**Background**
A maker of machine-tending cells needs a floor-mounted industrial robot arm with six rotary axes. It will move light parts between pallets and machines that stand too far apart for its present arms. A separate control cabinet with the motor drives already exists.

**Goals**
- Carry 10 kg, gripper included, with its centre of gravity up to 150 mm from the tool face and 100 mm off the last axis.
- Reach 2,950 mm from the upright axis to the wrist centre.
- Turn at least 280° on its foot.
- Move the three main axes at 70°/s or more and the three wrist axes at 200°/s or more.
- Return to a taught point within 1 mm at full reach.
- Know its position after a year switched off.

**Constraints**
- 150 arms a year. Making one, without the cabinet, should cost no more than 16,000 dollars.
- The maker is a general machine builder. Tooling must pay for itself at this volume, and two fitters assemble each arm.
- Mass of 500 kg at most, the limit of the customers' hoists.
- Existing floor pads have eight M16 anchors, on two concentric rectangles of 559 × 410 and 457 × 512 mm.
- Tool face to ISO 9409-1-50-4-M6.
- Supply from the cabinet: 380 V and 220 V for motors, 24 V, and air at 6 bar. The gripper needs air and signals from the arm.
- Two-shift work at 5 to 40 °C, in dust and coolant mist.
- On a stop or power failure every axis must hold. A trapped person must be freed without the drives.
- Running into the end of travel of a main axis at full speed must not break a structural part. Cheap parts may be renewed.

The designer's answer:

**What three metres of reach asks for**

The payload is small; the arm's own weight is the problem. With everything stretched level, I estimate 74 kg of upper arm at 0.6 m from the shoulder, 43 kg of elbow at 1.2 m, 25 kg of forearm at 2.2 m, 7 kg of hand at 2.85 m and 10 kg of load at 3.08 m. That makes 202 kg m, or about 1,980 N m at the shoulder axis, J2. The elbow axis, J3, sees 25 × 1.0 + 7 × 1.65 + 10 × 1.88 = 55 kg m, about 540 N m. At the wrist the load can sit 340 mm from J5 (325 along, 100 across), so 33 N m, and about 40 with the hand's weight. J6 needs 10 × 9.81 × 0.1 = 9.8 N m.

I set 200 mm from J1 to the shoulder, 1,200 mm of upper arm, a 180 mm step up at the elbow and 1,540 mm of forearm. Stretched out, that gives 200 + 1,200 + √(1,540² + 180²) = 2,950 mm.

**Balance the arm, or just drive it**

A counterweight on a 0.5 m lever would weigh 1,980 / 9.81 / 0.5 = 404 kg, which the hoist limit forbids. A spring or gas balancer is lighter but adds pivots and a wearing part. A 4.5 kW motor through a 171:1 cycloidal reducer gives 21.5 × 171 × 0.75 = 2,750 N m continuously, so J2 needs no balance. I drive it directly, with the motor on the axis.

The mass limit then splits the materials. Base and turret stay near the J1 axis and load no arm joint, so they are ductile iron. Each kilogram at the elbow costs J2 another 12 N m, so the large castings from the upper arm outward are A356 aluminium.

**Gearing**

One millimetre at 2,950 mm is 1.2 arc minutes. A planetary unit with 3 arc minutes of play would give 2.6 mm. J1 to J3 therefore get cycloidal reducers, whose own bearing pairs also carry the links, and J4 to J6 get strain wave reducers.

- J1: 3.8 kW, 34.86:1 behind a 102:20 gear pair, 178:1 in all. The reducer's rating sets 1,960 N m. No gravity acts on J1, and that takes an estimated 470 kg m² of stretched arm to full speed in 470 × 1.75 / 1,960 = 0.42 s. At 100°/s the motor runs at 2,960 rpm, just under its 3,000 limit.
- J3: 2 kW, 161:1, 930 N m against 540 needed.
- J4: 750 W, 53:27 gears and 50:1, 76 N m against 40.
- J5: 400 W, 80:1, 63 N m against 40.
- J6: 200 W, 50:1, 16 N m against 9.8.

**Keeping the middle open for cables**

Fifteen leads must cross J1. Looped outside the turret they would lie in mist and snag, so the J1 reducer is hollow and its motor stands 152.5 mm off centre. The leads rise through a sleeve of Ø54. The price is a tight fit: the J1 motor clears the shoulder housing by about 7 mm.

J4 is hollow too, with its motor 60 mm off the axis. Six leads of up to Ø7 fit a circle of 3 × 7 = 21 mm, and pass a bush of Ø23.

J5 and J6 could be driven from the elbow through concentric shafts. That moves 3 kg of motors back by about 1.45 m and saves 43 N m at J2, but needs two long shafts and bevel gears, and J2 has that torque to spare. The cost limit settles it: the J5 motor lies across the root of the wrist fork with a 1:1 toothed belt, and the J6 motor stands inside the hand.

**The long pieces**

The upper arm is a closed box about 194 wide and 125 deep with walls of about 11. J2's peak of 6,800 N m over a section modulus of 349,000 mm³ gives about 20 MPa, so the box is sized for stiffness and for the two hubs.

The forearm is a 6061-T6 tube, Ø125 × 6, welded to two ribbed cast ends. J3's full peak of 2,300 N m over 63,700 mm³ is 36 MPa, against about 115 of yield beside a weld; the weld's fatigue life must still be worked out. A steel tube would weigh 7.5 kg more and put about 145 N m on J2. At the forearm's root one crossed roller ring carries everything. It is good for 4,500 N m of tilt, nearly twice that peak.

**What 150 a year allows**

Housings with seats on crossing axes would need much welding, stress relief and machining as fabrications. Die casting tools would not pay back. Sand casting on split patterns serves the cost limit: 1.2° of draft, cores for the rooms, and machining kept to seats, joint faces and holes. Shafts, hubs and sleeves are turned, gears hobbed, case hardened and ground, flat covers and panels laser cut. J1 and J2 share one motor frame, and one port cover serves twice. Motors, reducers, bearings, seals, belt and connectors are bought.

**Running into the ends**

J1 at full speed and reach brings 975 J. A bumper for that would have to be larger than the Ø70 × 50 that takes 900 J at J2, with one on each side of a stiff post. Instead a lug meets a soft steel pin of Ø32 in a polyurethane sleeve, 4° past each end. The sleeve takes slow touches. A full blow bends the pin, by an estimated 20°, and it is renewed. J2 and J3 have solid polyurethane bumpers 2° past each end, good for about 900 J against 715 and 375 J against 310, with the motors off.

**Harness and power-off**

From a lug on the turret, 875 mm of conduit cross J2 in a free loop, and a second conduit crosses J3. Air and signals for the gripper go on through J4 to outlets on top of the wrist fork; from the elbow, the user would have to run a hose and a lead along more than a metre of forearm. The outlets' plate also shuts the window over the J5 motor. The hand has its own leads, 480 mm long, which J5's ±120° twists by 250° a metre.

Each motor has a spring-applied brake on its own wires, so the cabinet can release one axis at a time. A lithium C cell keeps the turn counters: 8.5 Ah / 0.6 mA is 14,000 hours. It changes from outside, under a screw cap.

**Putting it together**

The J1 reducer goes into the turret on the bench. The turret is lowered onto the base and screwed from below, then come the cable sleeve and the J1 motor. The J2 reducer and upper arm follow. Elbow and wrist are built on benches and bolted on, then the harness is threaded and the panel closed. A loop of slack in the base lets the panel come out for service.

**Check against the brief**

- Reach: met, 2,950 mm.
- Payload: met on continuous torque at every axis; J2 is closest, with 2,750 against 1,980 N m.
- Turn on the foot: met, 330°.
- Speeds: met; the slowest main axis does 80°/s, the slowest wrist axis 250°/s.
- Return within 1 mm: to be tested, after summing the reducers' lost motion: 1 arc minute in J1 alone is 0.86 mm.
- Position after a year off: met with a fresh cell, whose capacity lasts 19 months. Renew it after 5,200 hours off, to keep a year in hand.
- Mass: met on estimate, 410 to 440 kg. To be weighed.
- Anchors, tool face and supplies: met in size, with Ø18 holes on both rectangles, four M6 on Ø50, 380 and 220 V motors, 24 V brakes and 10 bar unions. The anchors' pull isn't worked out yet.
- Air and signals for the gripper: met, with outlets on the wrist fork; from there the user's hose and lead cross only J5 and J6. The twisting of the six leads in J4 has to be tested.
- Holding on power failure: to be tested. J2's brake must hold 1,980 / 171 = 11.6 N m at the motor. The motor orders must name each brake's torque.
- Freeing a person: open. The separate brake wires allow it, except from under the arm, which drops when J2 or J3 is released; the buyer must confirm a battery-fed release in the cabinet. Before either brake is opened, the upper arm near the elbow and the forearm must both hang in slings from the customer's hoist, since J2 can drop the arm backward too. A notice that says so must go out with each arm, to be fixed at the release; it isn't in the model yet. The buyer must say if each cell has a hoist; if not, J2 and J3 need a slow lowering device.
- End stops: to be tested. The energies are hand sums and need crash tests. They leave out the motors' push: J2's peak adds 6,800 × 25 / 213 = 800 J, too much for its bumper. The cabinet must cut the motors at first touch, or the bumpers must grow.
- Dust and mist: to be tested. Motors are IP65 and the grease rooms of J1 to J4 sealed. The port covers lie on gaskets like the panel's, and screw plugs shut the two M8 bracket holes through the upper arm's front wall, which would let mist in to the harness. But J5 and J6 rely on the seals in their bought reducers, and water can creep into the blind socket of the J1 stop pin, which relies on grease. Sealed units must be ordered, and the socket and J5's open Ø6 mastering hole need sealing.
- Two-shift life at 5 to 40 °C: to be tested, with bearing and cable ratings confirmed by their suppliers.
- Cost: not costed. Sand castings, the unbalanced J2, the belt-driven J5 and the shared motor frame serve it. Quotes, pattern payback and two fitters' hours have to be added up before release.

Three trade-offs remain. The screws that hold the turret to the base are reached only with the base off the floor; the service manual must then have it bolted to an open trestle, with the upper arm taken off first and the turret steadied by a hoist, so that nobody works under a hanging arm or a turret that tips as they are loosened. The J4 collar and hub are ground to their mates and stay with their elbow and reducer. And the harness is one piece from base to wrist, so one broken core means replacing a lot.

design.py (build123d, millimetres) builds the pieces and their assembly, and ends with product, the parts list, where each made piece names the folder of its shop programs. Part 1 of 5:

FILE: design.py
"""Six-axis handling robot, 2950 mm reach, 10 kg payload."""

import math
from functools import cache
from typing import NamedTuple

from build123d import *


# ---------------------------------------------------------------- Shop standards
PITCH = {3: 0.5, 4: 0.7, 5: 0.8, 6: 1, 8: 1.25, 10: 1.5, 12: 1.75, 16: 2}
TAP_DRILL = {3: 2.5, 4: 3.3, 5: 4.2, 6: 5, 8: 6.8, 10: 8.5, 12: 10.2, 16: 14}
CLEARANCE = {3: 3.4, 4: 4.5, 5: 5.5, 6: 6.6, 8: 9, 10: 11, 12: 13.5, 16: 17.5}
COUNTERBORE = {4: 8, 5: 9.5, 6: 11, 8: 14, 10: 17.5, 12: 20, 16: 26}
SCREW_HEAD = {3: (5.5, 2.5), 4: (7, 3), 5: (8.5, 4), 6: (10, 5), 8: (13, 6), 10: (16, 8), 12: (18, 10), 16: (24, 14)}  # ISO 4762: head, key
WASHER = {10: (10.5, 20, 2), 12: (13, 24, 2.5)}  # ISO 7089: bore, outside, thickness
KEYWAY = {14: (5, 2.3), 19: (6, 2.8), 22: (6, 2.8), 35: (10, 3.3)}  # DIN 6885: width, depth in the hub
LEAD_IN = 0.6  # chamfer of bores and spigots
SLIP, WIDE_SLIP = 0.02, 0.045  # a side, off every spigot; the second where spigot or seat is milled round
CLOSE_SLIP = 0.004  # a side, where spigot and seat are finished to each other's measure
RUN = 0.04  # a side, between the parts of a bought unit
DOWEL_POSITION, PILOT_POSITION = 0.015, 0.02  # zones for the holes of round dowels, and for the pilots that they work with
DIAMOND_LAND, DIAMOND_PLAY, DIAMOND_WAIST = 2.5, 0.04, 0.8  # of a diamond pin's head: each land, play a side, and its narrow way as a share of its diameter
GASKET_SHEET, GASKET = 1, 0.8  # flat rubber, as cut and as squeezed
SMALL_CORD, GREASE_WAY = 2, 8
DRAFT = 1.2  # of cast walls, from the parting
TAPER = math.tan(math.radians(DRAFT))
UP, DOWN = (Align.CENTER, Align.CENTER, Align.MIN), (Align.CENTER, Align.CENTER, Align.MAX)
AXIS = [(0, 0)]
FLIP = Rot(180, 0, 0)


def polar(radius, angle):
    return radius * math.cos(math.radians(angle)), radius * math.sin(math.radians(angle))


def circle(d, count, start=0):
    return tuple(polar(d / 2, start + 360 * k / count) for k in range(count))


def swung(angle, *corners):
    """The corners of an outline, turned about the origin; their radii stay."""
    return [(*tuple(Vector(x, y).rotate(Axis.Z, angle))[:2], *radius) for x, y, *radius in corners]


def grid(dx, dy, x=0, y=0):
    return [(x + i * dx / 2, y + j * dy / 2) for i, j in ((1, 1), (-1, 1), (-1, -1), (1, -1))]


class Holes(NamedTuple):
    """Like holes along the z of a frame, from the face z to the level `to`.
    kind: drill, flat (flat bottom), ream, tap (blind), through (tapped through) or bore (a seat with a lead-in)."""
    kind: str
    d: float
    at: list
    z: float
    to: float
    frame: Location = Location()

    @property
    def depth(self):
        return abs(self.z - self.to)

    def places(self):
        return [self.frame * Pos(x, y, self.z) * (FLIP if self.to > self.z else Location()) for x, y in self.at]

    def from_behind(self):
        return self._replace(z=self.to, to=self.z)

    def threads(self):
        return [{"male": False, "d": self.d, "pitch": PITCH[self.d], "from": p.position, "to": (p * Pos(0, 0, -self.depth)).position} for p in self.places()]


class Bolts(NamedTuple):
    """Socket screws along z: their heads, or the washers under them, bear at `head`, and their thread takes hold at `joint`."""
    size: int
    length: int
    at: list
    head: float
    joint: float
    washer: bool = False

    @property
    def way(self):
        return 1 if self.head > self.joint else -1

    @property
    def lift(self):
        return WASHER[self.size][2] if self.washer else 0

    def clear(self, frame=Location(), to=None):
        return Holes("drill", CLEARANCE[self.size], self.at, self.head, self.joint if to is None else to, frame)

    def seat(self, face, frame=Location()):
        return Holes("flat", WASHER[self.size][1] + 1 if self.washer else COUNTERBORE[self.size], self.at, face, self.head, frame)

    def tapped(self, frame=Location(), through=None):
        end = self.head - self.way * math.ceil(self.length - self.lift + 1.5 * PITCH[self.size])
        return Holes("tap" if through is None else "through", self.size, self.at, self.joint, end if through is None else through, frame)


class Dowel(NamedTuple):
    """ISO 2338 pins, or diamond pins, across the joint face z; they are pressed in on the side `way`."""
    d: int
    length: int
    at: list
    z: float
    way: int

    def hole(self, side, frame=Location()):
        return Holes("ream", self.d - (0.02 if side == self.way else 0), self.at, self.z, self.z + side * (self.length / 2 + 1), frame)


class Bumper(NamedTuple):
    """A solid polyurethane buffer on a stud; it stands on z = 0, and gives half its height."""
    d: int
    high: int
    stud: int
    length: int

    def tapped(self, frame):
        return Holes("tap", self.stud, AXIS, 0, -self.length - 2, frame)


class Circlip(NamedTuple):
    """A retaining ring on a shaft (DIN 471) or in a bore (DIN 472), standing on z."""
    seat: int
    groove: float
    thick: float
    z: float

    @property
    def span(self):
        """Of its groove."""
        return self.z - 0.05, self.z + self.thick + 0.05


class Ring(NamedTuple):
    """A ball bearing or a shaft seal, standing on z."""
    bore: float
    outside: float
    width: float
    z: float

    @property
    def top(self):
        return self.z + self.width

    @property
    def seat(self):
        """The radius of its shaft: k5 to m5."""
        return self.bore / 2 + (0.006 if self.bore > 10 else 0.005)

    @property
    def housing(self):
        """The diameter of its bore: K7."""
        return self.outside - 0.01

    @property
    def sliding(self):
        """The diameter of a bore that it slides in: G6."""
        return self.outside + SLIP


class Servo(NamedTuple):
    """A brake servomotor: flange face at z = 0, shaft toward -z; stator, brake and encoder are lengths."""
    size: int
    bolts: Bolts
    pilot: tuple
    shaft: tuple
    stator: int
    brake: int
    encoder: int
    plug: tuple
    end_tap: int = 0
    rear_sockets: bool = False

    @property
    def shoulder(self):
        return self.pilot[1] + 2

    def sockets(self):
        """Where the power plug and the encoder plug sit; each cable leaves along x."""
        if self.rear_sockets:
            return [Pos(0, way * 0.18 * self.size, self.stator + self.brake + self.encoder + 2) for way in (1, -1)]
        levels = (self.stator + self.brake / 2, self.stator + self.brake + self.encoder / 2)
        return [Pos(self.size / 2 + 3, way * 0.14 * self.size, z) * Rot(0, 90, 0) for way, z in zip((1, -1), levels)]


class Reducer(NamedTuple):
    """A bought reducer on its joint's z, from the input side to the output face."""
    rear: float
    seat: float
    flange: float
    front: float
    out: float
    pilot_d: float
    flange_d: float
    body_d: float
    out_d: float
    bore: float
    bearing: tuple = ()  # main bearing, if it has one: width, and how far it reaches into carrier and case
    play: float = SLIP  # a side, off its pilots

    @property
    def way(self):
        return 1 if self.out > self.rear else -1


# ---------------------------------------------------------------- Axes and pose
SHOULDER_AHEAD, SHOULDER_HEIGHT = 200, 570
ARM_LENGTH, ELBOW_OFFSET, FOREARM_LENGTH, HAND_LENGTH = 1200, 180, 1540, 175
LEAN, DROOP, TWIST, TILT = 32, 20, -5, 68  # upper arm back from upright, forearm below level and rolled, hand below the forearm
J1_RANGE, J2_RANGE, J3_RANGE = (-165, 165), (LEAN - 72, LEAN + 135), (-200, 30)
OVERRUN = 2  # from the end of a range of J2 or J3 to its bumper
# At full speed and reach with 10 kg, links, rotor and gravity bring 715 J to a stop of J2 and 310 J to one of J3.
BUMPER, J2_BUMPER = Bumper(45, 50, 10, 14), Bumper(70, 50, 10, 14)  # good for about 375 and 900 J

FLOOR = Location()
SHOULDER = Pos(-SHOULDER_AHEAD, 0, SHOULDER_HEIGHT) * Rot(90, 0, 0)  # z runs along J2, toward the upper arm
ARM = SHOULDER * Rot(0, 0, -LEAN)  # y runs along the upper arm
ARM_TOP = Pos(0, ARM_LENGTH)
ELBOW = ARM * ARM_TOP * Rot(0, 0, LEAN + DROOP)  # -x runs along the forearm
FORWARD = Rot(0, -90, 0)
J4_AXIS = Pos(0, ELBOW_OFFSET) * FORWARD
ROLL = ELBOW * J4_AXIS  # z runs along J4
FOREARM = ROLL * Rot(0, 0, TWIST)
WRIST = FOREARM * Pos(0, 0, FOREARM_LENGTH) * FORWARD.inverse()
HAND = WRIST * Rot(0, 0, TILT)
TOOL = HAND * FORWARD  # z runs along J6

# ---------------------------------------------------------------- Servomotors, catalogue sizes
BIG_PLUG, SMALL_PLUG = (23, 30, 34, 8), (12, 16, 18, 5)  # thread, body, height, engagement
MAIN_SERVO = Servo(180, Bolts(12, 40, circle(200, 4, 45), 20, 0), (114.3, 4), (35, 65), 260, 80, 40, BIG_PLUG, 12)
J3_SERVO = Servo(130, Bolts(8, 25, circle(145, 4, 45), 13, 0), (110, 5), (22, 57), 150, 50, 36, BIG_PLUG, 8)
J4_SERVO = Servo(80, Bolts(5, 16, circle(90, 4, 45), 8, 0), (70, 3), (19, 35), 95, 35, 22, SMALL_PLUG)
J5_SERVO = Servo(60, Bolts(4, 12, circle(70, 4, 45), 7, 0), (50, 3), (14, 30), 78, 30, 20, SMALL_PLUG, rear_sockets=True)
J6_SERVO = Servo(60, Bolts(4, 16, circle(70, 4, 45), 7, 0), (50, 3), (14, 30), 56, 30, 18, SMALL_PLUG, 5, rear_sockets=True)

# ---------------------------------------------------------------- J1: heights above the floor
J1 = Reducer(272, 262, 161, 161, 150, 284, 345, 345, 260, 100, (20, 6, 8))
J1_RATIO = 34.86  # each cycloidal ratio is input to carrier, seen from the case, which carries the motor
J1_MODULE, J1_GEAR_TEETH, J1_PINION_TEETH, J1_MOTOR_ANGLE = 2.5, 102, 20, 64
BACKLASH = 0.03
J1_PINION_AT = Pos(*polar(J1_MODULE * (J1_GEAR_TEETH + J1_PINION_TEETH) / 2, J1_MOTOR_ANGLE))
J1_TEETH, J1_GEAR_WEB, J1_GEAR_RIM = (284, 308), 294, 232
J1_GEAR_BEARING, J1_SLEEVE_SEAL = Ring(80, 100, 10, 313), Ring(62, 80, 8, 324)
J1_PINION_BEARING, J1_PINION_SEAL = Ring(60, 78, 10, 358), Ring(58, 80, 8, 346)  # the bearing is pressed on the pinion first, and slides into the stand
J1_PINION_COLLAR = (64, 6)
J1_MOTOR_FACE, J1_PINION_NECK, J1_PINION_WAY, J1_KEYWAY_RELIEF = 470, 42, 70, 43
END_FLOAT = 0.5  # behind a bearing that must not locate its shaft
J1_SUN_BORE, J1_SUN_FLANGE = 70, (130, 16)
J1_SLEEVE_BORE, J1_SLEEVE_FLANGE, J1_SLEEVE_TOP = 54, 90, 362
J1_SLEEVE_NECK, J1_SLEEVE_CONE = 61, 2  # the painted end passes through the base's bore, and a cone leads the seal's lip onto its track
J1_SLEEVE_RING, J1_SLEEVE_GROOVE = (59, SMALL_CORD, 136), (134.6, 137.4)  # O-ring: bore, cord, level
J1_CARRIER = Bolts(16, 50, circle(200, 9, 90), 126, J1.out)
J1_CASE = Bolts(16, 110, circle(312, 8), 178, J1.seat)
J1_SLEEVE = Bolts(5, 16, circle(78, 4, 45), 120, J1_CARRIER.head)
J1_GEAR = Bolts(6, 20, circle(112, 8), 301, J1_GEAR_WEB)
J1_STAND = Bolts(8, 25, circle(132, 4), 364, 352)
J1_END = Bolts(12, 55, AXIS, 372, J1_MOTOR_FACE - MAIN_SERVO.shaft[1])
J1_DOWEL = Dowel(12, 24, [polar(100, 70)], J1.out, -1)
J1_SUN_RACE, J1_SUN_TAPS = Holes("flat", 110, AXIS, 196, 208), J1_GEAR.tapped(through=J1_GEAR_WEB - J1_SUN_FLANGE[1])  # the input gear's own bearing, in the carrier
J1_MOTOR = J1_PINION_AT * Pos(0, 0, J1_MOTOR_FACE)

# Base
FOOT_SIZE, FOOT_CORNER, FOOT_SHIFT, FOOT_HEIGHT, FOOT_RELIEF, FOOT_CROSS = (620, 570), 110, 25, 22, 2, (404, 354)
FLOOR_HOLES = grid(559, 410, FOOT_SHIFT) + grid(457, 512, FOOT_SHIFT)
BASE_TOP = 155
BASE_CONE = [(0, 10), (248, 10), (248, 20), (229, 20, 25), (192, 138, 30), (190, BASE_TOP, 4), (0, BASE_TOP)]
BASE_ROOM = [(0, 0), (222, 0), (220, 20), (185, 132, 12), (126, 132, 4), (122, J1_CARRIER.head), (0, J1_CARRIER.head)]
BOX_FRONT, BOX_REAR, BOX_WIDTH, BOX_TOP, BOX_WALL, BOX_WINDOW = 226, 332, 322, 165, 9, (260, 96)
NECK_WIDTH, NECK_TOP = 214, 148
BOX_BUMPS, BOX_BUMP = [(292, -75), (292, 75)], (52, 30, 183)
STOP_BOSS, STOP_BOSS_AT = (40, 46, 182), (301, 0)
SOCKET_BOSS, STOP_PIN_AT, STOP_PIN_FOOT = (80, 130, 171), (246, 0), (50, 134, 172)  # boss and foot: diameter, underside, top
ZERO_POST, ZERO_POST_SPAN, J1_ZERO_PIN = (30, 203), (200, 222), 8  # width and top; J1 is mastered here, clear of its stop
J1_ZERO_TURN = Rot(0, 0, 60)
J1_ZERO = J1_ZERO_TURN * Pos(0, 0, 192) * Rot(0, 90, 0)  # each axis is mastered with a pin through one link into the next
DRAIN_PAD, DRAIN_HEIGHT, DRAIN_RADIUS = (26, 199, 153), 141, 114
PANEL = Plane.YZ.location * Pos(0, 94, BOX_REAR)
PANEL_SIZE, PANEL_SHEET = (300, 130), 4
PANEL_SCREWS = Bolts(5, 12, [(70 * k, y) for y in (57, -57) for k in range(-2, 3)], GASKET + PANEL_SHEET, 0)
J1_STOP = Bolts(16, 55, [(303, 0)], 214, STOP_BOSS[2])
EARTH_SCREW, EARTH_BOSS = Bolts(4, 5, AXIS, 0.8, 0), (12, 6)
BASE_EARTH = PANEL * Pos(70, -20, -106) * Rot(0, 0, 90)
DRAIN, J1_GREASE = Plane.XZ.location * Pos(0, DRAIN_HEIGHT), (0, -DRAIN_RADIUS)
BASE_HOLES = {
    "reducer seat": Holes("bore", J1.out_d, AXIS, BASE_TOP, J1.out),
    "sleeve bore": Holes("bore", J1_SLEEVE_SEAL.bore, AXIS, J1_CARRIER.head, J1.out),
    "reducer screws": J1_CARRIER.clear().from_behind(),
    "reducer dowel": J1_DOWEL.hole(-1),
    "sleeve screws": J1_SLEEVE.tapped(),
    "drain from the reducer": Holes("drill", GREASE_WAY, [J1_GREASE], J1.out, DRAIN_HEIGHT),
    "drain spot face": Holes("flat", 16, AXIS, DRAIN_PAD[1] + 2, DRAIN_PAD[1] - 1, DRAIN),
    "drain passage": Holes("drill", TAP_DRILL[10], AXIS, DRAIN_PAD[1] - 1, DRAIN_RADIUS - 4, DRAIN),
    "drain plug": Holes("tap", 10, AXIS, DRAIN_PAD[1] - 1, DRAIN_PAD[1] - 16, DRAIN),
    "anchor holes": Holes("drill", 18, FLOOR_HOLES, FOOT_HEIGHT, 0),
    "stop screw": J1_STOP.tapped(through=BOX_TOP - BOX_WALL),
    "stop pin socket": Holes("bore", STOP_PIN_FOOT[0], [STOP_PIN_AT], SOCKET_BOSS[2], STOP_PIN_FOOT[1]),
    "zero pin hole": Holes("ream", J1_ZERO_PIN, AXIS, ZERO_POST_SPAN[1] + 1, ZERO_POST_SPAN[0] - 1, J1_ZERO),  # right through both drafted faces
    "panel screws": PANEL_SCREWS.tapped(PANEL, through=-BOX_WALL),
    "earth screw": EARTH_SCREW.tapped(BASE_EARTH),
}

# J1 stop, stop ring and skirt
RING_BORE, RING_OUTSIDE, RING_UNDERSIDE = 350, 430, 247
RING_CAM = [polar(205, 245), polar(228, 247), polar(228, 259), polar(227, 271), polar(224, 283), polar(214, 296), polar(205, 296)]
RING_LUG, RING_LUG_AT, RING_LUG_SPAN = (78, 40), (-217, 0), (211, 250)
RING_SADDLE, RING_SADDLE_ANGLE = (196, 214), 22  # radii, and its reach to each side of the lug, whose blow it spreads to the screws
RING_ZERO_BOSS, RING_ZERO_SPAN = (26, 182), (176, 196)  # width and foot
RING_SCREWS = Bolts(8, 25, circle(374, 6, 30), RING_UNDERSIDE + 2, J1.seat)
RING_DOWELS = Dowel(16, 26, [polar(187, 120), polar(187, 240)], J1.seat, 1)
SKIRT_SCREWS = Bolts(5, 25, circle(414, 4, 45), RING_UNDERSIDE + 2, J1.seat)
STOP_RING_HOLES = {
    "ring screw seats": RING_SCREWS.seat(RING_UNDERSIDE), "ring screws": RING_SCREWS.clear(),
    "skirt screw seats": SKIRT_SCREWS.seat(RING_UNDERSIDE), "skirt screws": SKIRT_SCREWS.clear(),
    "dowels": RING_DOWELS.hole(-1)._replace(to=RING_UNDERSIDE),
    "zero pin hole": Holes("ream", J1_ZERO_PIN, AXIS, RING_ZERO_SPAN[1], RING_ZERO_SPAN[0], J1_ZERO),
}
# The lug meets a buffer on a soft steel pin 4 degrees past each end of the range. The buffer takes a slow touch. The 975 J of arm and rotor at full speed and reach
# bend the pin by about 20 degrees, at no more than 60 kN, and it is then renewed. The block behind it keeps it in its socket with a toe.
STOP_PIN_D, STOP_PIN_ROOT, STOP_PIN_TOP, STOP_BUFFER = 32, 3, 244, (31, 56, 180, 243)  # buffer: bore, diameter, underside, top
J1_STOP_SPAN, J1_STOP_WIDTH, J1_STOP_TOP = (267, 320), 44, 230
J1_STOP_TOE, J1_STOP_HEEL = (275, 179), 280  # the front of the block and the top of its toe; the step that lies against the boss
J1_STOP_HOLES = {"counterbore": J1_STOP.seat(J1_STOP_TOP), "screw hole": J1_STOP.clear()}
STOP_PIN_SECTION = [
    (0, STOP_PIN_FOOT[1]), (STOP_PIN_FOOT[0] / 2 - SLIP, STOP_PIN_FOOT[1], 1), (STOP_PIN_FOOT[0] / 2 - SLIP, STOP_PIN_FOOT[2], LEAD_IN),
    (STOP_PIN_D / 2, STOP_PIN_FOOT[2]), (STOP_PIN_D / 2, STOP_PIN_TOP, 1), (0, STOP_PIN_TOP)]
SKIRT_OUTSIDE = [(201.2, J1.seat), (202.7, 326, 2), (232, 324, 30), (251, 306, 20), (252, 277)]
SKIRT_INSIDE = [(246, 277), (245, 303, 14), (229, 318, 16), (216, 318, 3), (213, J1.seat)]  # the inner wall thickens toward its crown, which feeds it
SKIRT_HOLES = {"screws": SKIRT_SCREWS.tapped()}

# J1 motor stand
STAND_FOOT, STAND_SPIGOT, STAND_NECK, STAND_WALL, STAND_BORE, STAND_FLANGE, STAND_CORNER = 150, 90, 100, 9, 72, 21, 14
STAND_FLARE = 4  # the wall thickens toward the flange, which feeds it
STAND_RELIEF = 0.5  # under the spigot, so that the foot alone seats on the turret
STAND_HOLES = {
    "motor pilot": Holes("bore", MAIN_SERVO.pilot[0], AXIS, J1_MOTOR_FACE, J1_MOTOR_FACE - MAIN_SERVO.pilot[1] - 1),
    "motor screws": MAIN_SERVO.bolts.tapped(Pos(0, 0, J1_MOTOR_FACE), through=-STAND_FLANGE),
    "key holes": Holes("drill", 15, J1_STAND.at, J1_MOTOR_FACE, J1_MOTOR_FACE - STAND_FLANGE),
    "screw seats": J1_STAND.seat(J1_STAND.head + 2),
    "foot screws": J1_STAND.clear().from_behind(),
    "seal seat": Holes("bore", J1_PINION_SEAL.outside, AXIS, J1_PINION_SEAL.z, J1_PINION_SEAL.top),
    "bearing seat": Holes("flat", J1_PINION_BEARING.sliding, AXIS, J1_PINION_SEAL.top, J1_PINION_BEARING.top + 15),  # it runs out in a cast funnel
}

# ---------------------------------------------------------------- J2: levels along the axis, from the middle plane
J2 = Reducer(4, 24, 48, 112, 131, 280, 325, 280, 245, 56, (18, 6, 8))
J2_RATIO = 171
J2_MOTOR_FACE = -107
J2_MOTOR = Pos(0, 0, J2_MOTOR_FACE) * FLIP
J2_SEAL = Ring(55, 72, 8, -101)
J2_CASE = Bolts(12, 45, circle(300, 16), J2.flange, J2.seat)
J2_CASE_DOWEL = Dowel(10, 24, [polar(150, 168.75)], J2.seat, -1)
J2_END = Bolts(12, 45, AXIS, -20, J2_MOTOR_FACE + MAIN_SERVO.shaft[1])
HUB_SEAT, HUB_GROUPS = 149, (30, 150, 270)
J2_INNER = Bolts(12, 40, [polar(87, g + a) for g in HUB_GROUPS for a in (-10, 10)], HUB_SEAT, J2.out, washer=True)
J2_OUTER = Bolts(10, 35, [polar(110, g + 13 * (k - 2.5)) for g in HUB_GROUPS for k in range(6)], HUB_SEAT, J2.out, washer=True)
J2_DOWEL, J2_GREASE = Dowel(10, 24, [polar(79, -12)], J2.out, -1), (0, 69)
J2_ZERO = Holes("ream", 25, [(0, -193)], 51, 3)  # with the upper arm upright, one pin masters J2 and locks it for transport
ARM_STOP_FOOT, ARM_STOP_ROOT, ARM_STOP_POST, ARM_STOP_BUMPER = (140, 72, 25), (60, 52), (30, 128), (213, 93)  # bumper: from the axis, and from the foot
J2_STOP_ANGLES, J2_STRIKE = (90 - LEAN + J2_RANGE[0] - OVERRUN, 90 - LEAN + J2_RANGE[1] + OVERRUN), ARM_STOP_POST[0] / 2 + J2_BUMPER.high

# Turret
DRUM_D, DRUM_TOP = 400, 336
GEAR_ROOM = [(0, J1.seat), (134, J1.seat), (134, 280), (186, 280, 6), (186, 322, 6), (64, 322, 4), (60, J1_GEAR_BEARING.z), (0, J1_GEAR_BEARING.z)]
CASE_BOSS, MOTOR_PAD, MOTOR_PAD_UNDERSIDE = 36, 156, 328
HOUSING_D, HOUSING_FACE, HOUSING_BACK, MOTOR_BOSS_D = 344, 45, -100, 232
HOUSING_ROOM = [(0, HOUSING_FACE), (160, HOUSING_FACE), (160, 27), (137, 27), (137, -10, 10), (104, -76, 5), (90, -76, 4), (82, -88, 4), (29, -88), (29, J2_MOTOR_FACE), (0, J2_MOTOR_FACE)]
HOUSING_POCKET = [(161, J2_MOTOR_FACE), (158, -10, 3), (150, -10, 3), (MOTOR_BOSS_D / 2 + 1, -78, 8), (MOTOR_BOSS_D / 2, J2_MOTOR_FACE)]
WEB_BACK, WEB_ROOT = 25, 12
BACK_STRIKE = swung(J2_STOP_ANGLES[0], (259, -J2_STRIKE, 5), (140, -J2_STRIKE))  # the top edge of the web
STRIKE_BACK, STRIKE_FRONT = 3, 66  # both struck faces are this wide, for the bumpers
BACK_LIP = swung(J2_STOP_ANGLES[0], (250, -J2_STRIKE, 5), (156, -J2_STRIKE, 3), (146, -J2_STRIKE - 20, 3), (250, -J2_STRIKE - 20, 5))
BACK_STOP = [*swung(J2_STOP_ANGLES[0], (250, -J2_STRIKE, 5), (150, -J2_STRIKE)), (115, -112), (264, -112, 10)]
WEB = [(-188, 328), (190, 328), (190, 439, 95), (70, 554, 10), *((x - SHOULDER_AHEAD, z + SHOULDER_HEIGHT, *radius) for x, z, *radius in BACK_STRIKE), (-300, 440)]
WEB_WINDOWS = [[(-32, DRUM_TOP), (68, DRUM_TOP), (68, 403, 20), (-32, 403, 20)], [(-146, DRUM_TOP), (-77, DRUM_TOP), (-77, 392, 18), (-146, 392, 6)]]
WEB_PADS, WEB_PAD_HEIGHT = [((121, 388), 62, 26, 90), ((30, 456), 72, 36, 0), ((-159, 370), 60, 16, 90)], 3
CRADLE = [([(-319, 447), (-182, 328), (-168, 328), (-304, 456)], -80), ([(-162, 330), (-148, 330), (-148, 425), (-162, 425)], -88)]
CHEEK, CHEEK_SPAN = [(-161, 328), (-64, 328), (-64, 490), (-161, 490)], (-90, -77)
EYE = [(-52, 158), (52, 158), (34, 176, 20), (19, 238, 12), (-19, 238, 12), (-34, 176, 20)]
EYE_FACE, EYE_THICKNESS, EYE_HOLE = -8, 20, (0, 217)
FORWARD_STOP = swung(J2_STOP_ANGLES[1], (156, J2_STRIKE), (230, J2_STRIKE, 4), (219, 111, 6), (138, 98))
PIN_BOSS_D, TOOLING_HOLE, TURRET_GREASE = 50, (257, -32), [(-84, -82), (36, -117), (151, -60)]
CLAMP_PITCH, CLAMP_SCREW = 70, 4
CLAMP_SCREWS = Bolts(CLAMP_SCREW, 10, [(-CLAMP_PITCH / 2, 0), (CLAMP_PITCH / 2, 0)], 2, 0)
WEB_CLAMP, DRUM_CLAMP = Pos(18, -STRIKE_BACK, 485) * Rot(-90, 0, 0), Rot(0, 0, 24) * Pos(0, 160, DRUM_TOP)
# A lug on the shoulder housing holds the J2 conduit beside the J1 motor, and aims it past the motor, the eye and the bumpers
HARNESS_LUG, LUG_PAD = [(56, 156), (90, 192, 8), (182, 200, 8), (185, 164, 8), (122, 112)], (88, 26)
LUG_AT, LUG_LEVEL, LUG_TILT = Pos(136, 180) * Rot(0, 0, 5), -42, 20
LUG_CLAMP = SHOULDER * LUG_AT * Pos(0, 0, LUG_LEVEL) * Rot(LUG_TILT, 0, 0) * FLIP
TURRET_HOLES = {
    "J1 reducer pilot": Holes("bore", J1.pilot_d, AXIS, J1.seat, J1.rear + 1),
    "J1 reducer screws": J1_CASE.tapped(),
    "stop ring screws": RING_SCREWS.tapped(),
    "stop ring dowels": RING_DOWELS.hole(1),
    "gear bearing seat": Holes("bore", J1_GEAR_BEARING.outside + WIDE_SLIP, AXIS, J1_GEAR_BEARING.z, J1_GEAR_BEARING.top + END_FLOAT),  # the outer ring slides
    "bearing relief": Holes("flat", J1_GEAR_BEARING.outside - 6, AXIS, J1_GEAR_BEARING.top + END_FLOAT, J1_SLEEVE_SEAL.z),
    "sleeve seal seat": Holes("bore", J1_SLEEVE_SEAL.outside, AXIS, J1_SLEEVE_SEAL.z, J1_SLEEVE_SEAL.top),
    "stand pilot": Holes("bore", STAND_SPIGOT, AXIS, J1_STAND.joint, J1_PINION_SEAL.z - STAND_RELIEF, J1_PINION_AT),
    "stand screws": J1_STAND.tapped(J1_PINION_AT),
    "grease ports": Holes("through", 10, TURRET_GREASE, DRUM_TOP, GEAR_ROOM[4][1]),
    "J2 flange recess": Holes("bore", J2.flange_d + 2, AXIS, HOUSING_FACE, J2.seat, SHOULDER),
    "J2 reducer pilot": Holes("bore", J2.pilot_d, AXIS, J2.seat, J2.rear - 2, SHOULDER),
    "J2 reducer screws": J2_CASE.tapped(SHOULDER),
    "J2 reducer dowel": J2_CASE_DOWEL.hole(-1, SHOULDER),
    "lifting eye": Holes("drill", 18, [EYE_HOLE], EYE_FACE, EYE_FACE - EYE_THICKNESS, SHOULDER),
    "zero pin hole": J2_ZERO._replace(frame=SHOULDER),
    "tooling hole": Holes("drill", 20, [TOOLING_HOLE], HOUSING_FACE, WEB_BACK + 6, SHOULDER),
    "J2 motor pilot": Holes("bore", MAIN_SERVO.pilot[0], AXIS, J2_MOTOR_FACE, J2_MOTOR_FACE + MAIN_SERVO.pilot[1] + 1, SHOULDER),
    "J2 seal seat": Holes("bore", J2_SEAL.outside, AXIS, J2_MOTOR_FACE + MAIN_SERVO.pilot[1] + 1, J2_SEAL.top, SHOULDER),
    "J2 motor screws": MAIN_SERVO.bolts.tapped(SHOULDER * J2_MOTOR),
    "J2 grease outlet": Holes("through", 10, [(0, -97)], J2_MOTOR_FACE, HOUSING_ROOM[5][1] + 4, SHOULDER),
    "web clamp screws": CLAMP_SCREWS.tapped(WEB_CLAMP),
    "drum clamp screws": CLAMP_SCREWS.tapped(DRUM_CLAMP),
    "lug clamp screws": CLAMP_SCREWS.tapped(LUG_CLAMP),
}

# ---------------------------------------------------------------- J3: levels along the axis
J3 = Reducer(30, 45, 63, 114, 131, 200, 244, 200, 170, 36, (14, 5, 7))
J3_RATIO = 161
CYCLOIDAL = (J1, J2, J3)
J3_MOTOR_FACE = -15
J3_MOTOR = Pos(0, 0, J3_MOTOR_FACE) * FLIP
J3_SEAL = Ring(35, 47, 7, -7)
J3_CASE = Bolts(12, 40, circle(222, 12), J3.flange, J3.seat)
J3_CASE_DOWEL = Dowel(10, 20, [polar(111, 75)], J3.seat, -1)
J3_END = Bolts(8, 30, AXIS, 56, J3_MOTOR_FACE + J3_SERVO.shaft[1])
J3_OUT = Bolts(10, 35, [polar(r, g + a) for g in HUB_GROUPS for r, a in ((66, -19), (66, 0), (66, 19), (44, 0))], HUB_SEAT, J3.out, washer=True)
J3_DOWEL, J3_GREASE = Dowel(8, 20, [polar(73, 64)], J3.out, -1), (0, 30)
J3_ZERO_RADIUS, J3_ZERO_ANGLE = 150, 7  # J3 is mastered with the forearm this far below square to the upper arm
J3_STOP_ANGLES = (LEAN + DROOP + J3_RANGE[0] - OVERRUN, LEAN + DROOP + J3_RANGE[1] + OVERRUN)
FACE_RINGS = {J1: [(108, (0, 0)), (12, J1_GREASE)], J2: [(64, (0, 0)), (12, J2_GREASE)], J3: [(70, (0, 0))]}  # bore and place

# Upper arm
ARM_BACK, ARM_LIP, ARM_FRONT, ARM_FLOOR, ARM_WALL, ARM_EDGE = 125, 148, 250, 151, 11, 12
ARM_LIP_WIDTH, ARM_WIDTH, ARM_BLEND = 236, 194, 10
LOW_LIP_D, LOW_HUB_D, LOW_RECESS_D = 294, 279, 255
TOP_HUB_D, TOP_RECESS_D, TOP_RECESS_DROP = 211, 190, 14
LOW_SLOPE, TOP_SLOPE = [(-160, 183), (0, 224), (135, ARM_FRONT)], [(1092, ARM_FRONT), (1200, 225), (1320, 180)]
LOW_LUG, TOP_LUG = [(-46, -130), (-28, -224, 26), (28, -224, 26), (46, -130)], [(-105, 36), (-172, 15, 12), (-172, -15, 12), (-105, -36)]
ARM_ROOM_SPAN = (100, 1096)
ARM_PORTS, PORT_SIZE, PORT_COVER, PORT_SHEET = [Pos(0, y, ARM_BACK - GASKET) * FLIP for y in (335, 850)], (80, 110), (120, 150), 3  # on their gaskets
PORT_SCREWS = Bolts(5, 12, grid(100, 130), PORT_SHEET, -GASKET)
ARM_EARTH = Pos(22, 300, ARM_FRONT - ARM_WALL - EARTH_BOSS[1]) * FLIP * Rot(0, 0, -90)
ARM_EARTH_SCREW = EARTH_SCREW._replace(length=8)  # longer, for its thread in aluminium
STOP_PADS, STOP_PAD_THICKNESS = [(ARM_ROOM_SPAN[0], 250), (935, ARM_ROOM_SPAN[1])], 30  # the back is this thick from wall to wall under each stop

# Stops of J2 and J3, on the back of the upper arm
ARM_STOP = Pos(0, ARM_STOP_BUMPER[0], ARM_BACK) * FLIP
ARM_STOP_SCREWS, ARM_STOP_DOWEL = Bolts(12, 50, grid(108, 44), ARM_STOP_FOOT[2], 0), Dowel(20, 40, AXIS, 0, -1)
ARM_BUMPERS = [Pos(way * ARM_STOP_POST[0] / 2, 0, ARM_STOP_BUMPER[1]) * Rot(0, 90 * way, 0) for way in (1, -1)]
ARM_STOP_HOLES = {
    "screw holes": ARM_STOP_SCREWS.clear(), "dowel hole": ARM_STOP_DOWEL.hole(1),
    "bumper thread": Holes("through", J2_BUMPER.stud, AXIS, 0, -ARM_STOP_POST[0], ARM_BUMPERS[0]),
}
FOLD_STRIKE, FOLD_BUMPER, OVERHEAD_STRIKE = 6, 185, (135, -160)  # the face of the elbow's lug, the radius at which it is met, and where the elbow's back lands
ELBOW_STOP_TOP, ELBOW_BUMPER_LEVEL, OVERHEAD_SEAT = 26, 48, OVERHEAD_STRIKE[1] - BUMPER.high
ELBOW_BUMPERS = [Rot(0, 0, J3_STOP_ANGLES[1]) * Pos(-FOLD_BUMPER, FOLD_STRIKE - BUMPER.high, ELBOW_BUMPER_LEVEL) * Rot(-90, 0, 0),
                 Pos(OVERHEAD_STRIKE[0], OVERHEAD_SEAT, ELBOW_BUMPER_LEVEL) * Rot(-90, 0, 0)]
ELBOW_STOP_OUTLINE = [*swung(J3_STOP_ANGLES[1], (-262, FOLD_STRIKE - BUMPER.high, 4), (BUMPER.d / 2 - FOLD_BUMPER, FOLD_STRIKE - BUMPER.high, 2)),
                      (48, -178, 10), (72, OVERHEAD_SEAT, 16), (158, OVERHEAD_SEAT, 2), (158, -240, 10), (112, -265, 20)]  # the elbow clears it with either bumper pressed flat
ELBOW_STOP_SCREWS, ELBOW_STOP_DOWELS = Bolts(12, 70, [(44, -212), (76, -226), (52, -251)], 80, ARM_BACK), Dowel(16, 32, [(35, -234), (98, -240)], ARM_BACK, 1)
ELBOW_STOP_HOLES = {
    "counterbores": ELBOW_STOP_SCREWS.seat(ELBOW_STOP_TOP), "screw holes": ELBOW_STOP_SCREWS.clear(), "dowel holes": ELBOW_STOP_DOWELS.hole(-1),
    **{f"bumper {k + 1}": BUMPER.tapped(place) for k, place in enumerate(ELBOW_BUMPERS)},
}
UPPER_ARM_HOLES = {
    "J2 output seat": Holes("bore", J2.out_d, AXIS, ARM_BACK, J2.out),
    "J3 output seat": Holes("bore", J3.out_d, AXIS, ARM_BACK, J3.out, ARM_TOP),
    "J2 inner screw seats": J2_INNER.seat(ARM_FLOOR), "J2 inner screws": J2_INNER.clear(),
    "J2 outer screw seats": J2_OUTER.seat(ARM_FLOOR), "J2 outer screws": J2_OUTER.clear(),
    "J3 screw seats": J3_OUT.seat(ARM_FLOOR, ARM_TOP), "J3 screws": J3_OUT.clear(ARM_TOP),
    "J2 dowel": J2_DOWEL.hole(1)._replace(to=ARM_FLOOR),
    "J3 dowel": J3_DOWEL.hole(1, ARM_TOP)._replace(to=ARM_FLOOR),
    "grease ports": Holes("through", 10, [J2_GREASE, (J3_GREASE[0], ARM_LENGTH + J3_GREASE[1])], ARM_FLOOR, J2.out),
    "J2 zero pin hole": J2_ZERO._replace(z=ARM_LIP, to=ARM_BACK),
    "J3 zero pin hole": Holes("ream", 10, [(-J3_ZERO_RADIUS, 0)], ARM_LIP, ARM_BACK, ARM_TOP),
    "bracket holes": Holes("through", 8, [(-20, 831), (20, 831)], ARM_FRONT, ARM_FRONT - ARM_WALL),
    **{f"port {k + 1} screws": PORT_SCREWS.tapped(place, through=-ARM_WALL - GASKET) for k, place in enumerate(ARM_PORTS)},
    "arm stop screws": ARM_STOP_SCREWS.tapped(ARM_STOP, through=-STOP_PAD_THICKNESS), "arm stop dowel": ARM_STOP_DOWEL.hole(-1, ARM_STOP),
    "elbow stop screws": ELBOW_STOP_SCREWS.tapped(ARM_TOP, through=ARM_BACK + STOP_PAD_THICKNESS), "elbow stop dowels": ELBOW_STOP_DOWELS.hole(1, ARM_TOP),
    "earth screw": ARM_EARTH_SCREW.tapped(ARM_EARTH),
}

# ---------------------------------------------------------------- J4: levels along the axis, forward of J3
# The five pilots between circular spline and flexspline are each finished to their mates, so that the two run true within 0.02.
J4 = Reducer(157, 165, 183, 183, 215, 118, 142, 118, 100, 46, play=CLOSE_SLIP)
J4_RATIO = 50
J4_MODULE, J4_GEAR_TEETH, J4_PINION_TEETH, J4_MOTOR_ANGLE = 1.5, 53, 27, 180
J4_PINION_AT = Pos(*polar(J4_MODULE * (J4_GEAR_TEETH + J4_PINION_TEETH) / 2, J4_MOTOR_ANGLE))
J4_MOTOR_FACE, J4_TEETH, J4_PINION_HUB, J4_INPUT_D, J4_INPUT_BORE, J4_INPUT_FLANGE = 105, (127, 143), 34, 48, 34, (70, 8)
J4_MOTOR = J4_PINION_AT * Pos(0, 0, J4_MOTOR_FACE) * Rot(0, 180, 0)
J4_BEARING, J4_SEAL, J4_SLEEVE_SEAL = Ring(100, 150, 20, 225), Ring(130, 150, 10, 250), Ring(32, 42, 7, 111)
J4_REAR_BEARING, J4_FRONT_BEARING, J4_INPUT_FLOAT = Ring(45, 58, 7, 119), Ring(40, 52, 7, J4.out), 0.1  # they carry the wave generator between two shoulders, in the elbow and in the hub
J4_BEARING_SHOULDERS = (114, 136)  # the crossed roller ring alone bears the forearm, 4500 N m of static tilt; both its rings slide onto steel and are clamped
J4_HUB_TOP, SPINDLE_SPIGOT = J4_BEARING.top - 0.5, 5  # the hub stops short of the spindle, so that the screws nip the inner ring
J4_SLEEVE_BORE, J4_SLEEVE_FLANGE, J4_BUSH = 28, 58, (23, 4, 8)  # bush: bore, lip, and length in the sleeve
J4_CASE = Bolts(5, 30, circle(132, 8, 22.5), J4.flange, J4.seat)
J4_OUT = Bolts(8, 60, circle(74, 8), 262, J4.out)
J4_GEAR = Bolts(4, 16, circle(60, 4, 45), 133, J4_TEETH[1])
J4_SLEEVE = Bolts(4, 12, circle(46, 4, 45), J4_OUT.head + 4, J4_OUT.head)
J4_COLLAR = Bolts(8, 70, circle(172, 12, 15), 282, 230)
COLLAR_DOWEL = Dowel(6, 16, [(86, 0)], J4_COLLAR.joint, -1)  # it clocks the collar's zero pin hole to the elbow
COLLAR_D, COLLAR_SPIGOT, SPINDLE_D, SPINDLE_NOSE = 188, 158, 156, J4_BEARING.top - SPINDLE_SPIGOT
J4_ZERO = Pos(0, 0, 268) * Rot(0, -90, 0)
COLLAR_HOLES = {"screw holes": J4_COLLAR.clear(), "dowel hole": COLLAR_DOWEL.hole(1), "zero pin hole": Holes("ream", 6, AXIS, COLLAR_D / 2, J4_SEAL.outside / 2, J4_ZERO)}
J4_HUB_HOLES = {"screw holes": J4_OUT._replace(head=J4_HUB_TOP).clear()}
J4_HUB, J4_INPUT_TAPS = 196, J4_GEAR.tapped(through=J4_TEETH[1] + J4_INPUT_FLANGE[1])
J4_SET_SCREW = Pos(0, 0, 116) * Rot(90, 0, 0)

# Elbow housing
ELBOW_D, ELBOW_NEAR, ELBOW_FAR, ELBOW_EDGE, ELBOW_FIN = 270, 80, -70, 8, 52
ELBOW_ARC, ELBOW_CREST, ELBOW_THROAT = (188, 204), (-112, 230), (-203, 100)
BELLY, BELLY_NEAR = [(-66, -113), (-156, -20), (-202, 108)], 18
CREST_FACET = Rot(0, 0, 51) * Pos(129, 0, ELBOW_NEAR) * Rot(0, 35, 0)  # along the back of the fin
GEAR_BOX_FAR, GEAR_BOX_HALF, GEAR_BOX_CORNER, GEAR_BOX_SPAN = -82, 85, 62, (107, 204)
GEAR_BOX = [(ELBOW_NEAR, 43, 6), (48, GEAR_BOX_HALF, 50), (GEAR_BOX_FAR, GEAR_BOX_HALF, GEAR_BOX_CORNER), (GEAR_BOX_FAR, -GEAR_BOX_HALF, GEAR_BOX_CORNER), (ELBOW_NEAR, -GEAR_BOX_HALF, GEAR_BOX_CORNER)]
ELBOW_BOSS = [(0, 160), (74, 160), (80, 190, 40), (COLLAR_D / 2, 204, 8), (COLLAR_D / 2, J4_COLLAR.joint - 3), (COLLAR_D / 2 - 2, J4_COLLAR.joint), (0, J4_COLLAR.joint)]
MOTOR_LOBE, MOTOR_LOBE_FRONT, J4_MOTOR_PAD = 96, 156, 82
ELBOW_PADS, ELBOW_PAD = (125, 166, 205), (92, 18, 98)
ELBOW_LUG, ELBOW_LUG_FACE = [(-130, FOLD_STRIKE), (-130, 46), (-160, 44), (-198, 26, 5), (-198, FOLD_STRIKE, 5)], 70
ELBOW_ANVIL_D, (ELBOW_ANVIL_AT,) = 76, swung(5 - J3_STOP_ANGLES[0], OVERHEAD_STRIKE)  # behind the fin, where the overhead bumper bears at half stroke
SHROUD_TOP, SHROUD_ROOM_D, SHROUD_FLOOR, J3_MOTOR_BOSS = 70, 246, -11, 186
BELLY_ROOM = [(-90, -75), (-60, 80), (-184, 80, 12), (-156, -8, 110)]
THROAT_POCKET = [(-110, 46), (-110, 76), (-80, 106), (-136, 106, 6), (-141, 88, 6), (-170, 88, 5), (-140, 46, 6)]
J3_ROOM = [(0, ELBOW_NEAR), (120, ELBOW_NEAR), (120, 48), (97, 48), (97, 7, 8), (19, 7), (19, J3_MOTOR_FACE), (0, J3_MOTOR_FACE)]
J4_ROOM = [(0, J4_COLLAR.joint), (69, J4_COLLAR.joint), (69, 168), (55, 168), (55, J4_REAR_BEARING.top, 2), (17, J4_REAR_BEARING.top), (17, GEAR_BOX_SPAN[0]), (0, GEAR_BOX_SPAN[0])]
PAD_TOPS = Pos(0, ELBOW_OFFSET + ELBOW_PAD[2]) * Rot(-90, 0, 0)
ELBOW_CLAMP, CLAMP_PAD = Pos(ELBOW_D / 2 + 3, 0, -20) * Rot(0, 90, 0), (86, 44, 14)

ELBOW_HOLES = {
    "J3 flange recess": Holes("bore", J3.flange_d + 2, AXIS, ELBOW_NEAR, J3.seat),
    "J3 reducer pilot": Holes("bore", J3.pilot_d, AXIS, J3.seat, J3.rear - 2),
    "J3 reducer screws": J3_CASE.tapped(),
    "J3 reducer dowel": J3_CASE_DOWEL.hole(-1),
    "J3 motor pilot": Holes("bore", J3_SERVO.pilot[0], AXIS, J3_MOTOR_FACE, J3_MOTOR_FACE + J3_SERVO.pilot[1] + 1),
    "J3 seal seat": Holes("bore", J3_SEAL.outside, AXIS, J3_MOTOR_FACE + J3_SERVO.pilot[1] + 1, J3_SEAL.top),
    "J3 motor screws": J3_SERVO.bolts.tapped(J3_MOTOR),
    "J3 grease outlet": Holes("through", 10, [(0, -78)], J3_MOTOR_FACE, J3_ROOM[5][1]),
    "collar pilot": Holes("bore", COLLAR_SPIGOT, AXIS, J4_COLLAR.joint, J4_BEARING.z, J4_AXIS),
    "J4 flange recess": Holes("flat", J4.flange_d + 1, AXIS, J4_BEARING.z, J4.seat, J4_AXIS),
    "J4 reducer pilot": Holes("bore", J4.pilot_d, AXIS, J4.seat, J4.rear - 1, J4_AXIS),
    "input bearing seat": Holes("bore", J4_REAR_BEARING.sliding, AXIS, J4_REAR_BEARING.top, J4_REAR_BEARING.z - J4_INPUT_FLOAT, J4_AXIS),
    "bearing relief": Holes("flat", J4_REAR_BEARING.outside - 5, AXIS, J4_REAR_BEARING.z - J4_INPUT_FLOAT, J4_SLEEVE_SEAL.top, J4_AXIS),
    "sleeve seal seat": Holes("bore", J4_SLEEVE_SEAL.outside, AXIS, J4_SLEEVE_SEAL.top, J4_SLEEVE_SEAL.z, J4_AXIS),
    "collar screws": J4_COLLAR.tapped(J4_AXIS),
    "collar dowel": COLLAR_DOWEL.hole(-1, J4_AXIS),
    "J4 reducer screws": J4_CASE.tapped(J4_AXIS),
    "J4 motor pilot": Holes("bore", J4_SERVO.pilot[0], AXIS, J4_MOTOR_FACE, J4_MOTOR_FACE + J4_SERVO.pilot[1] + 1, J4_AXIS * J4_PINION_AT),
    "J4 motor screws": J4_SERVO.bolts.tapped(J4_AXIS * J4_MOTOR),
    "load pad holes": Holes("tap", 6, [(-x, y) for x in ELBOW_PADS[:2] for y in (-36, 36)], 0, -10, PAD_TOPS),
    "belly hole": Holes("tap", 8, [(-139, -27)], BELLY_NEAR, BELLY_NEAR - 12),
    "clamp screws": CLAMP_SCREWS.tapped(ELBOW_CLAMP),
    "zero pin hole": Holes("ream", 10, [polar(J3_ZERO_RADIUS, 180 - J3_ZERO_ANGLE)], ELBOW_LUG_FACE, ELBOW_LUG_FACE - 20),
}

# ---------------------------------------------------------------- Forearm
TUBE_D, TUBE_WALL, TUBE_SPAN, TUBE_PILOT, TUBE_SPIGOT = 125, 6, (312, 1231), (100, 5), 15
TUBE_PLAY = 0.8  # a side: any tube to EN 755 goes on; the spigot only backs the weld, and a jig holds the ends in line
WELD_LAND, WELD_BEVEL = 1, 50  # ISO 9692-3 single bevel on a backing, welded right through and dressed flush; the groove is drawn open
END_LENGTH, END_FLANGE, REAR_END_D, FRONT_END_D, END_DRAFT = 133, 20, 161, 151, 2
END_BORE, ENTRY_HOLE, END_WEB = 88, 50, 6  # a web in the front end takes the grommet that grips the wrist's cables
RIBS, RIB_ROOT, RIB_TIP, RIB_END = 8, 14, 10, 125
RIB_CLOCK = 180 / RIBS
TUBE_REAR = Pos(0, 0, TUBE_SPAN[0]) * Rot(0, 0, RIB_CLOCK)
TUBE_FRONT = Pos(0, 0, TUBE_SPAN[1]) * Rot(0, 0, RIB_CLOCK) * FLIP
REAR_SCREWS = Bolts(6, 35, circle(140, 2 * RIBS, RIB_CLOCK / 2), END_FLANGE - 2, 0)
FRONT_SCREWS = Bolts(5, 25, circle(136, RIBS, RIB_CLOCK), END_FLANGE - 6, 0)
TUBE_DOWEL = Dowel(6, 16, [(68, 0)], 0, -1)
REAR_END_HOLES = {"screw seats": REAR_SCREWS.seat(END_FLANGE), "screw holes": REAR_SCREWS.clear().from_behind(), "dowel hole": TUBE_DOWEL.hole(1)}
FRONT_END_HOLES = {
    "screw seats": FRONT_SCREWS.seat(END_LENGTH - 40), "screw holes": FRONT_SCREWS.clear().from_behind(), "dowel hole": TUBE_DOWEL.hole(1),
    "grommet seat": Holes("flat", ENTRY_HOLE, AXIS, -TUBE_PILOT[1], END_WEB - TUBE_PILOT[1]),
}
SPINDLE_HOLES = {
    "reducer screws": J4_OUT.clear(to=J4_BEARING.top), "sleeve screws": J4_SLEEVE.tapped(),
    "tube screws": REAR_SCREWS.tapped(TUBE_REAR), "tube dowel": TUBE_DOWEL.hole(-1, TUBE_REAR),
    "tommy bar hole": Holes("drill", 8, AXIS, SPINDLE_D / 2, SPINDLE_D / 2 - 7, TUBE_REAR * Pos(0, 0, -21) * Rot(0, 90, 0)),
    "zero pin hole": Holes("ream", 6, AXIS, J4_SEAL.bore / 2, J4_SEAL.bore / 2 - 9, J4_ZERO),
}

# ---------------------------------------------------------------- J5: levels across the fork
J5 = Reducer(86, 86, 72, 55, 49, 107, 107, 86, 66, 0, (8, 3, 5))
J5_RATIO, J5_HUB = 80, 63
J5_MOTOR_AT, J5_MOTOR_FACE, J5_PLATE_SIZE, J5_PLATE_TRAVEL = 205, 80, (78, 102, 6), 4
J5_MOTOR = Pos(J5_MOTOR_AT, 0, J5_MOTOR_FACE) * FLIP
J5_BEARING, J5_PILOT_BEARING, J5_CAP_SPIGOT, J5_CAM = Ring(15, 28, 7, 84), Ring(10, 22, 6, 56), 70, (68, 80)  # the first locates the shaft, the second floats
J5_PILOT_SEAT = Holes("bore", J5_PILOT_BEARING.sliding, AXIS, J5_HUB, J5_PILOT_BEARING.z - 1)
CAM_CLIP, SHAFT_CLIP, CAP_CLIP = Circlip(14, 13.4, 1, J5_CAM[0] - 1), Circlip(15, 14.3, 1, J5_BEARING.top), Circlip(28, 29.4, 1.2, J5_BEARING.z - 1.2)
J5_ZERO, J5_ZERO_PIN = [(58, 0)], 6
J5_SUPPORT, J5_SEAL = Ring(75, 95, 10, -78), Ring(75, 90, 8, -66)
J5_CASE = Bolts(5, 30, circle(96, 8), 92, J5.flange)
J5_OUT = Bolts(6, 20, circle(42, 6), 38, J5.out)
J5_PLATE = Bolts(5, 16, grid(50, 88, J5_MOTOR_AT), J5_MOTOR_FACE + J5_PLATE_SIZE[2], J5_MOTOR_FACE)
TRUNNION = Bolts(4, 40, circle(64, 4, 45), -81, -J5.out)
TRUNNION_BORE, TRUNNION_FLANGE = 44, 81
PULLEY_TEETH, PULLEY_D, PULLEY_FLANGE, PULLEY_WIDTH, PULLEY_GROOVE, PULLEY_LEVEL = 24, 37.05, (43, 2), 17, (3.3, 2.2, 0.4), 94  # HTD 5M; groove: width, depth, tip radius
PULLEY_SET_SCREW = Pos(0, 0, 9) * Rot(90, 0, 0)
BELT_WIDTH, BELT_BACK = 12, 1.7
SHAFT_KEY, SHAFT_KEYS, KEY_FLOOR = (10, 5, 5), (sum(J5_CAM) / 2, PULLEY_LEVEL + PULLEY_WIDTH / 2), 4
J5_PLATE_HOLES = {
    "motor pilot": Holes("bore", J5_SERVO.pilot[0], [(J5_MOTOR_AT, 0)], J5_PLATE.joint, J5_PLATE.head),
    "motor screws": J5_SERVO.bolts.tapped(J5_MOTOR, through=-J5_PLATE_SIZE[2]),
}

# Wrist fork and its covers
FORK_R, FORK_CENTRES, FORK_GAP, FORK_SIDE, FORK_THROAT, FORK_WALL, FORK_TROUGH, FORK_GUSSET = 68, 229, 54, 96, 135, 11, 79, 13
FORK_END = FOREARM_LENGTH - TUBE_SPAN[1]
FORK_ROOT = [(0, 212), (65, 212), (73, 264, 60), (73, FORK_END), (0, FORK_END)]
FORK_ROOT_BORE, FORK_MOTOR_WALL, FORK_WINDOW, FORK_LEDGE = 94, 66, (76, 68), (68, 14)
TOP_PAD, TOP_WINDOW = (55, 96, 5), (33, 66)
COVER_HEIGHT, COVER_RIM, COVER_SLOPE, COVER_WALL = 20, 7, 24, 4
COVERS = [side * Pos(0, 0, FORK_SIDE + GASKET) for side in (Location(), FLIP)]
COVER_RING = FORK_R - FORK_WALL / 2
COVER_SCREWS = Bolts(4, 16, [(-COVER_RING, 0), (FORK_CENTRES / 2, COVER_RING), (FORK_CENTRES + COVER_RING, 0), (FORK_CENTRES / 2, -COVER_RING)], 4, -GASKET)
COVER_SCALLOP = 16
COVER_HOLES = {"screw holes": COVER_SCREWS.clear(to=0), "screw seats": Holes("flat", COVER_SCALLOP, COVER_SCREWS.at, COVER_HEIGHT, COVER_SCREWS.head)}
CLIP_SEAT, CLIP_SCREW = Pos(134, 0, -FORK_TROUGH) * FLIP, Bolts(4, 10, AXIS, 1.5, 0)
USER_PLATE, USER_PLATE_SIZE = Pos(J5_MOTOR_AT, FORK_R + TOP_PAD[2] + GASKET, 0) * Rot(-90, 0, 0) * Rot(0, 0, 90), (92, 50, 4)  # air and signals for the gripper; it shuts the top window
USER_SCREWS, USER_PORTS = Bolts(5, 12, grid(80, 36), USER_PLATE_SIZE[2], -GASKET), [(-14, 0), (14, 0)]
FORK_FLANGE = WRIST.inverse() * FOREARM * TUBE_FRONT
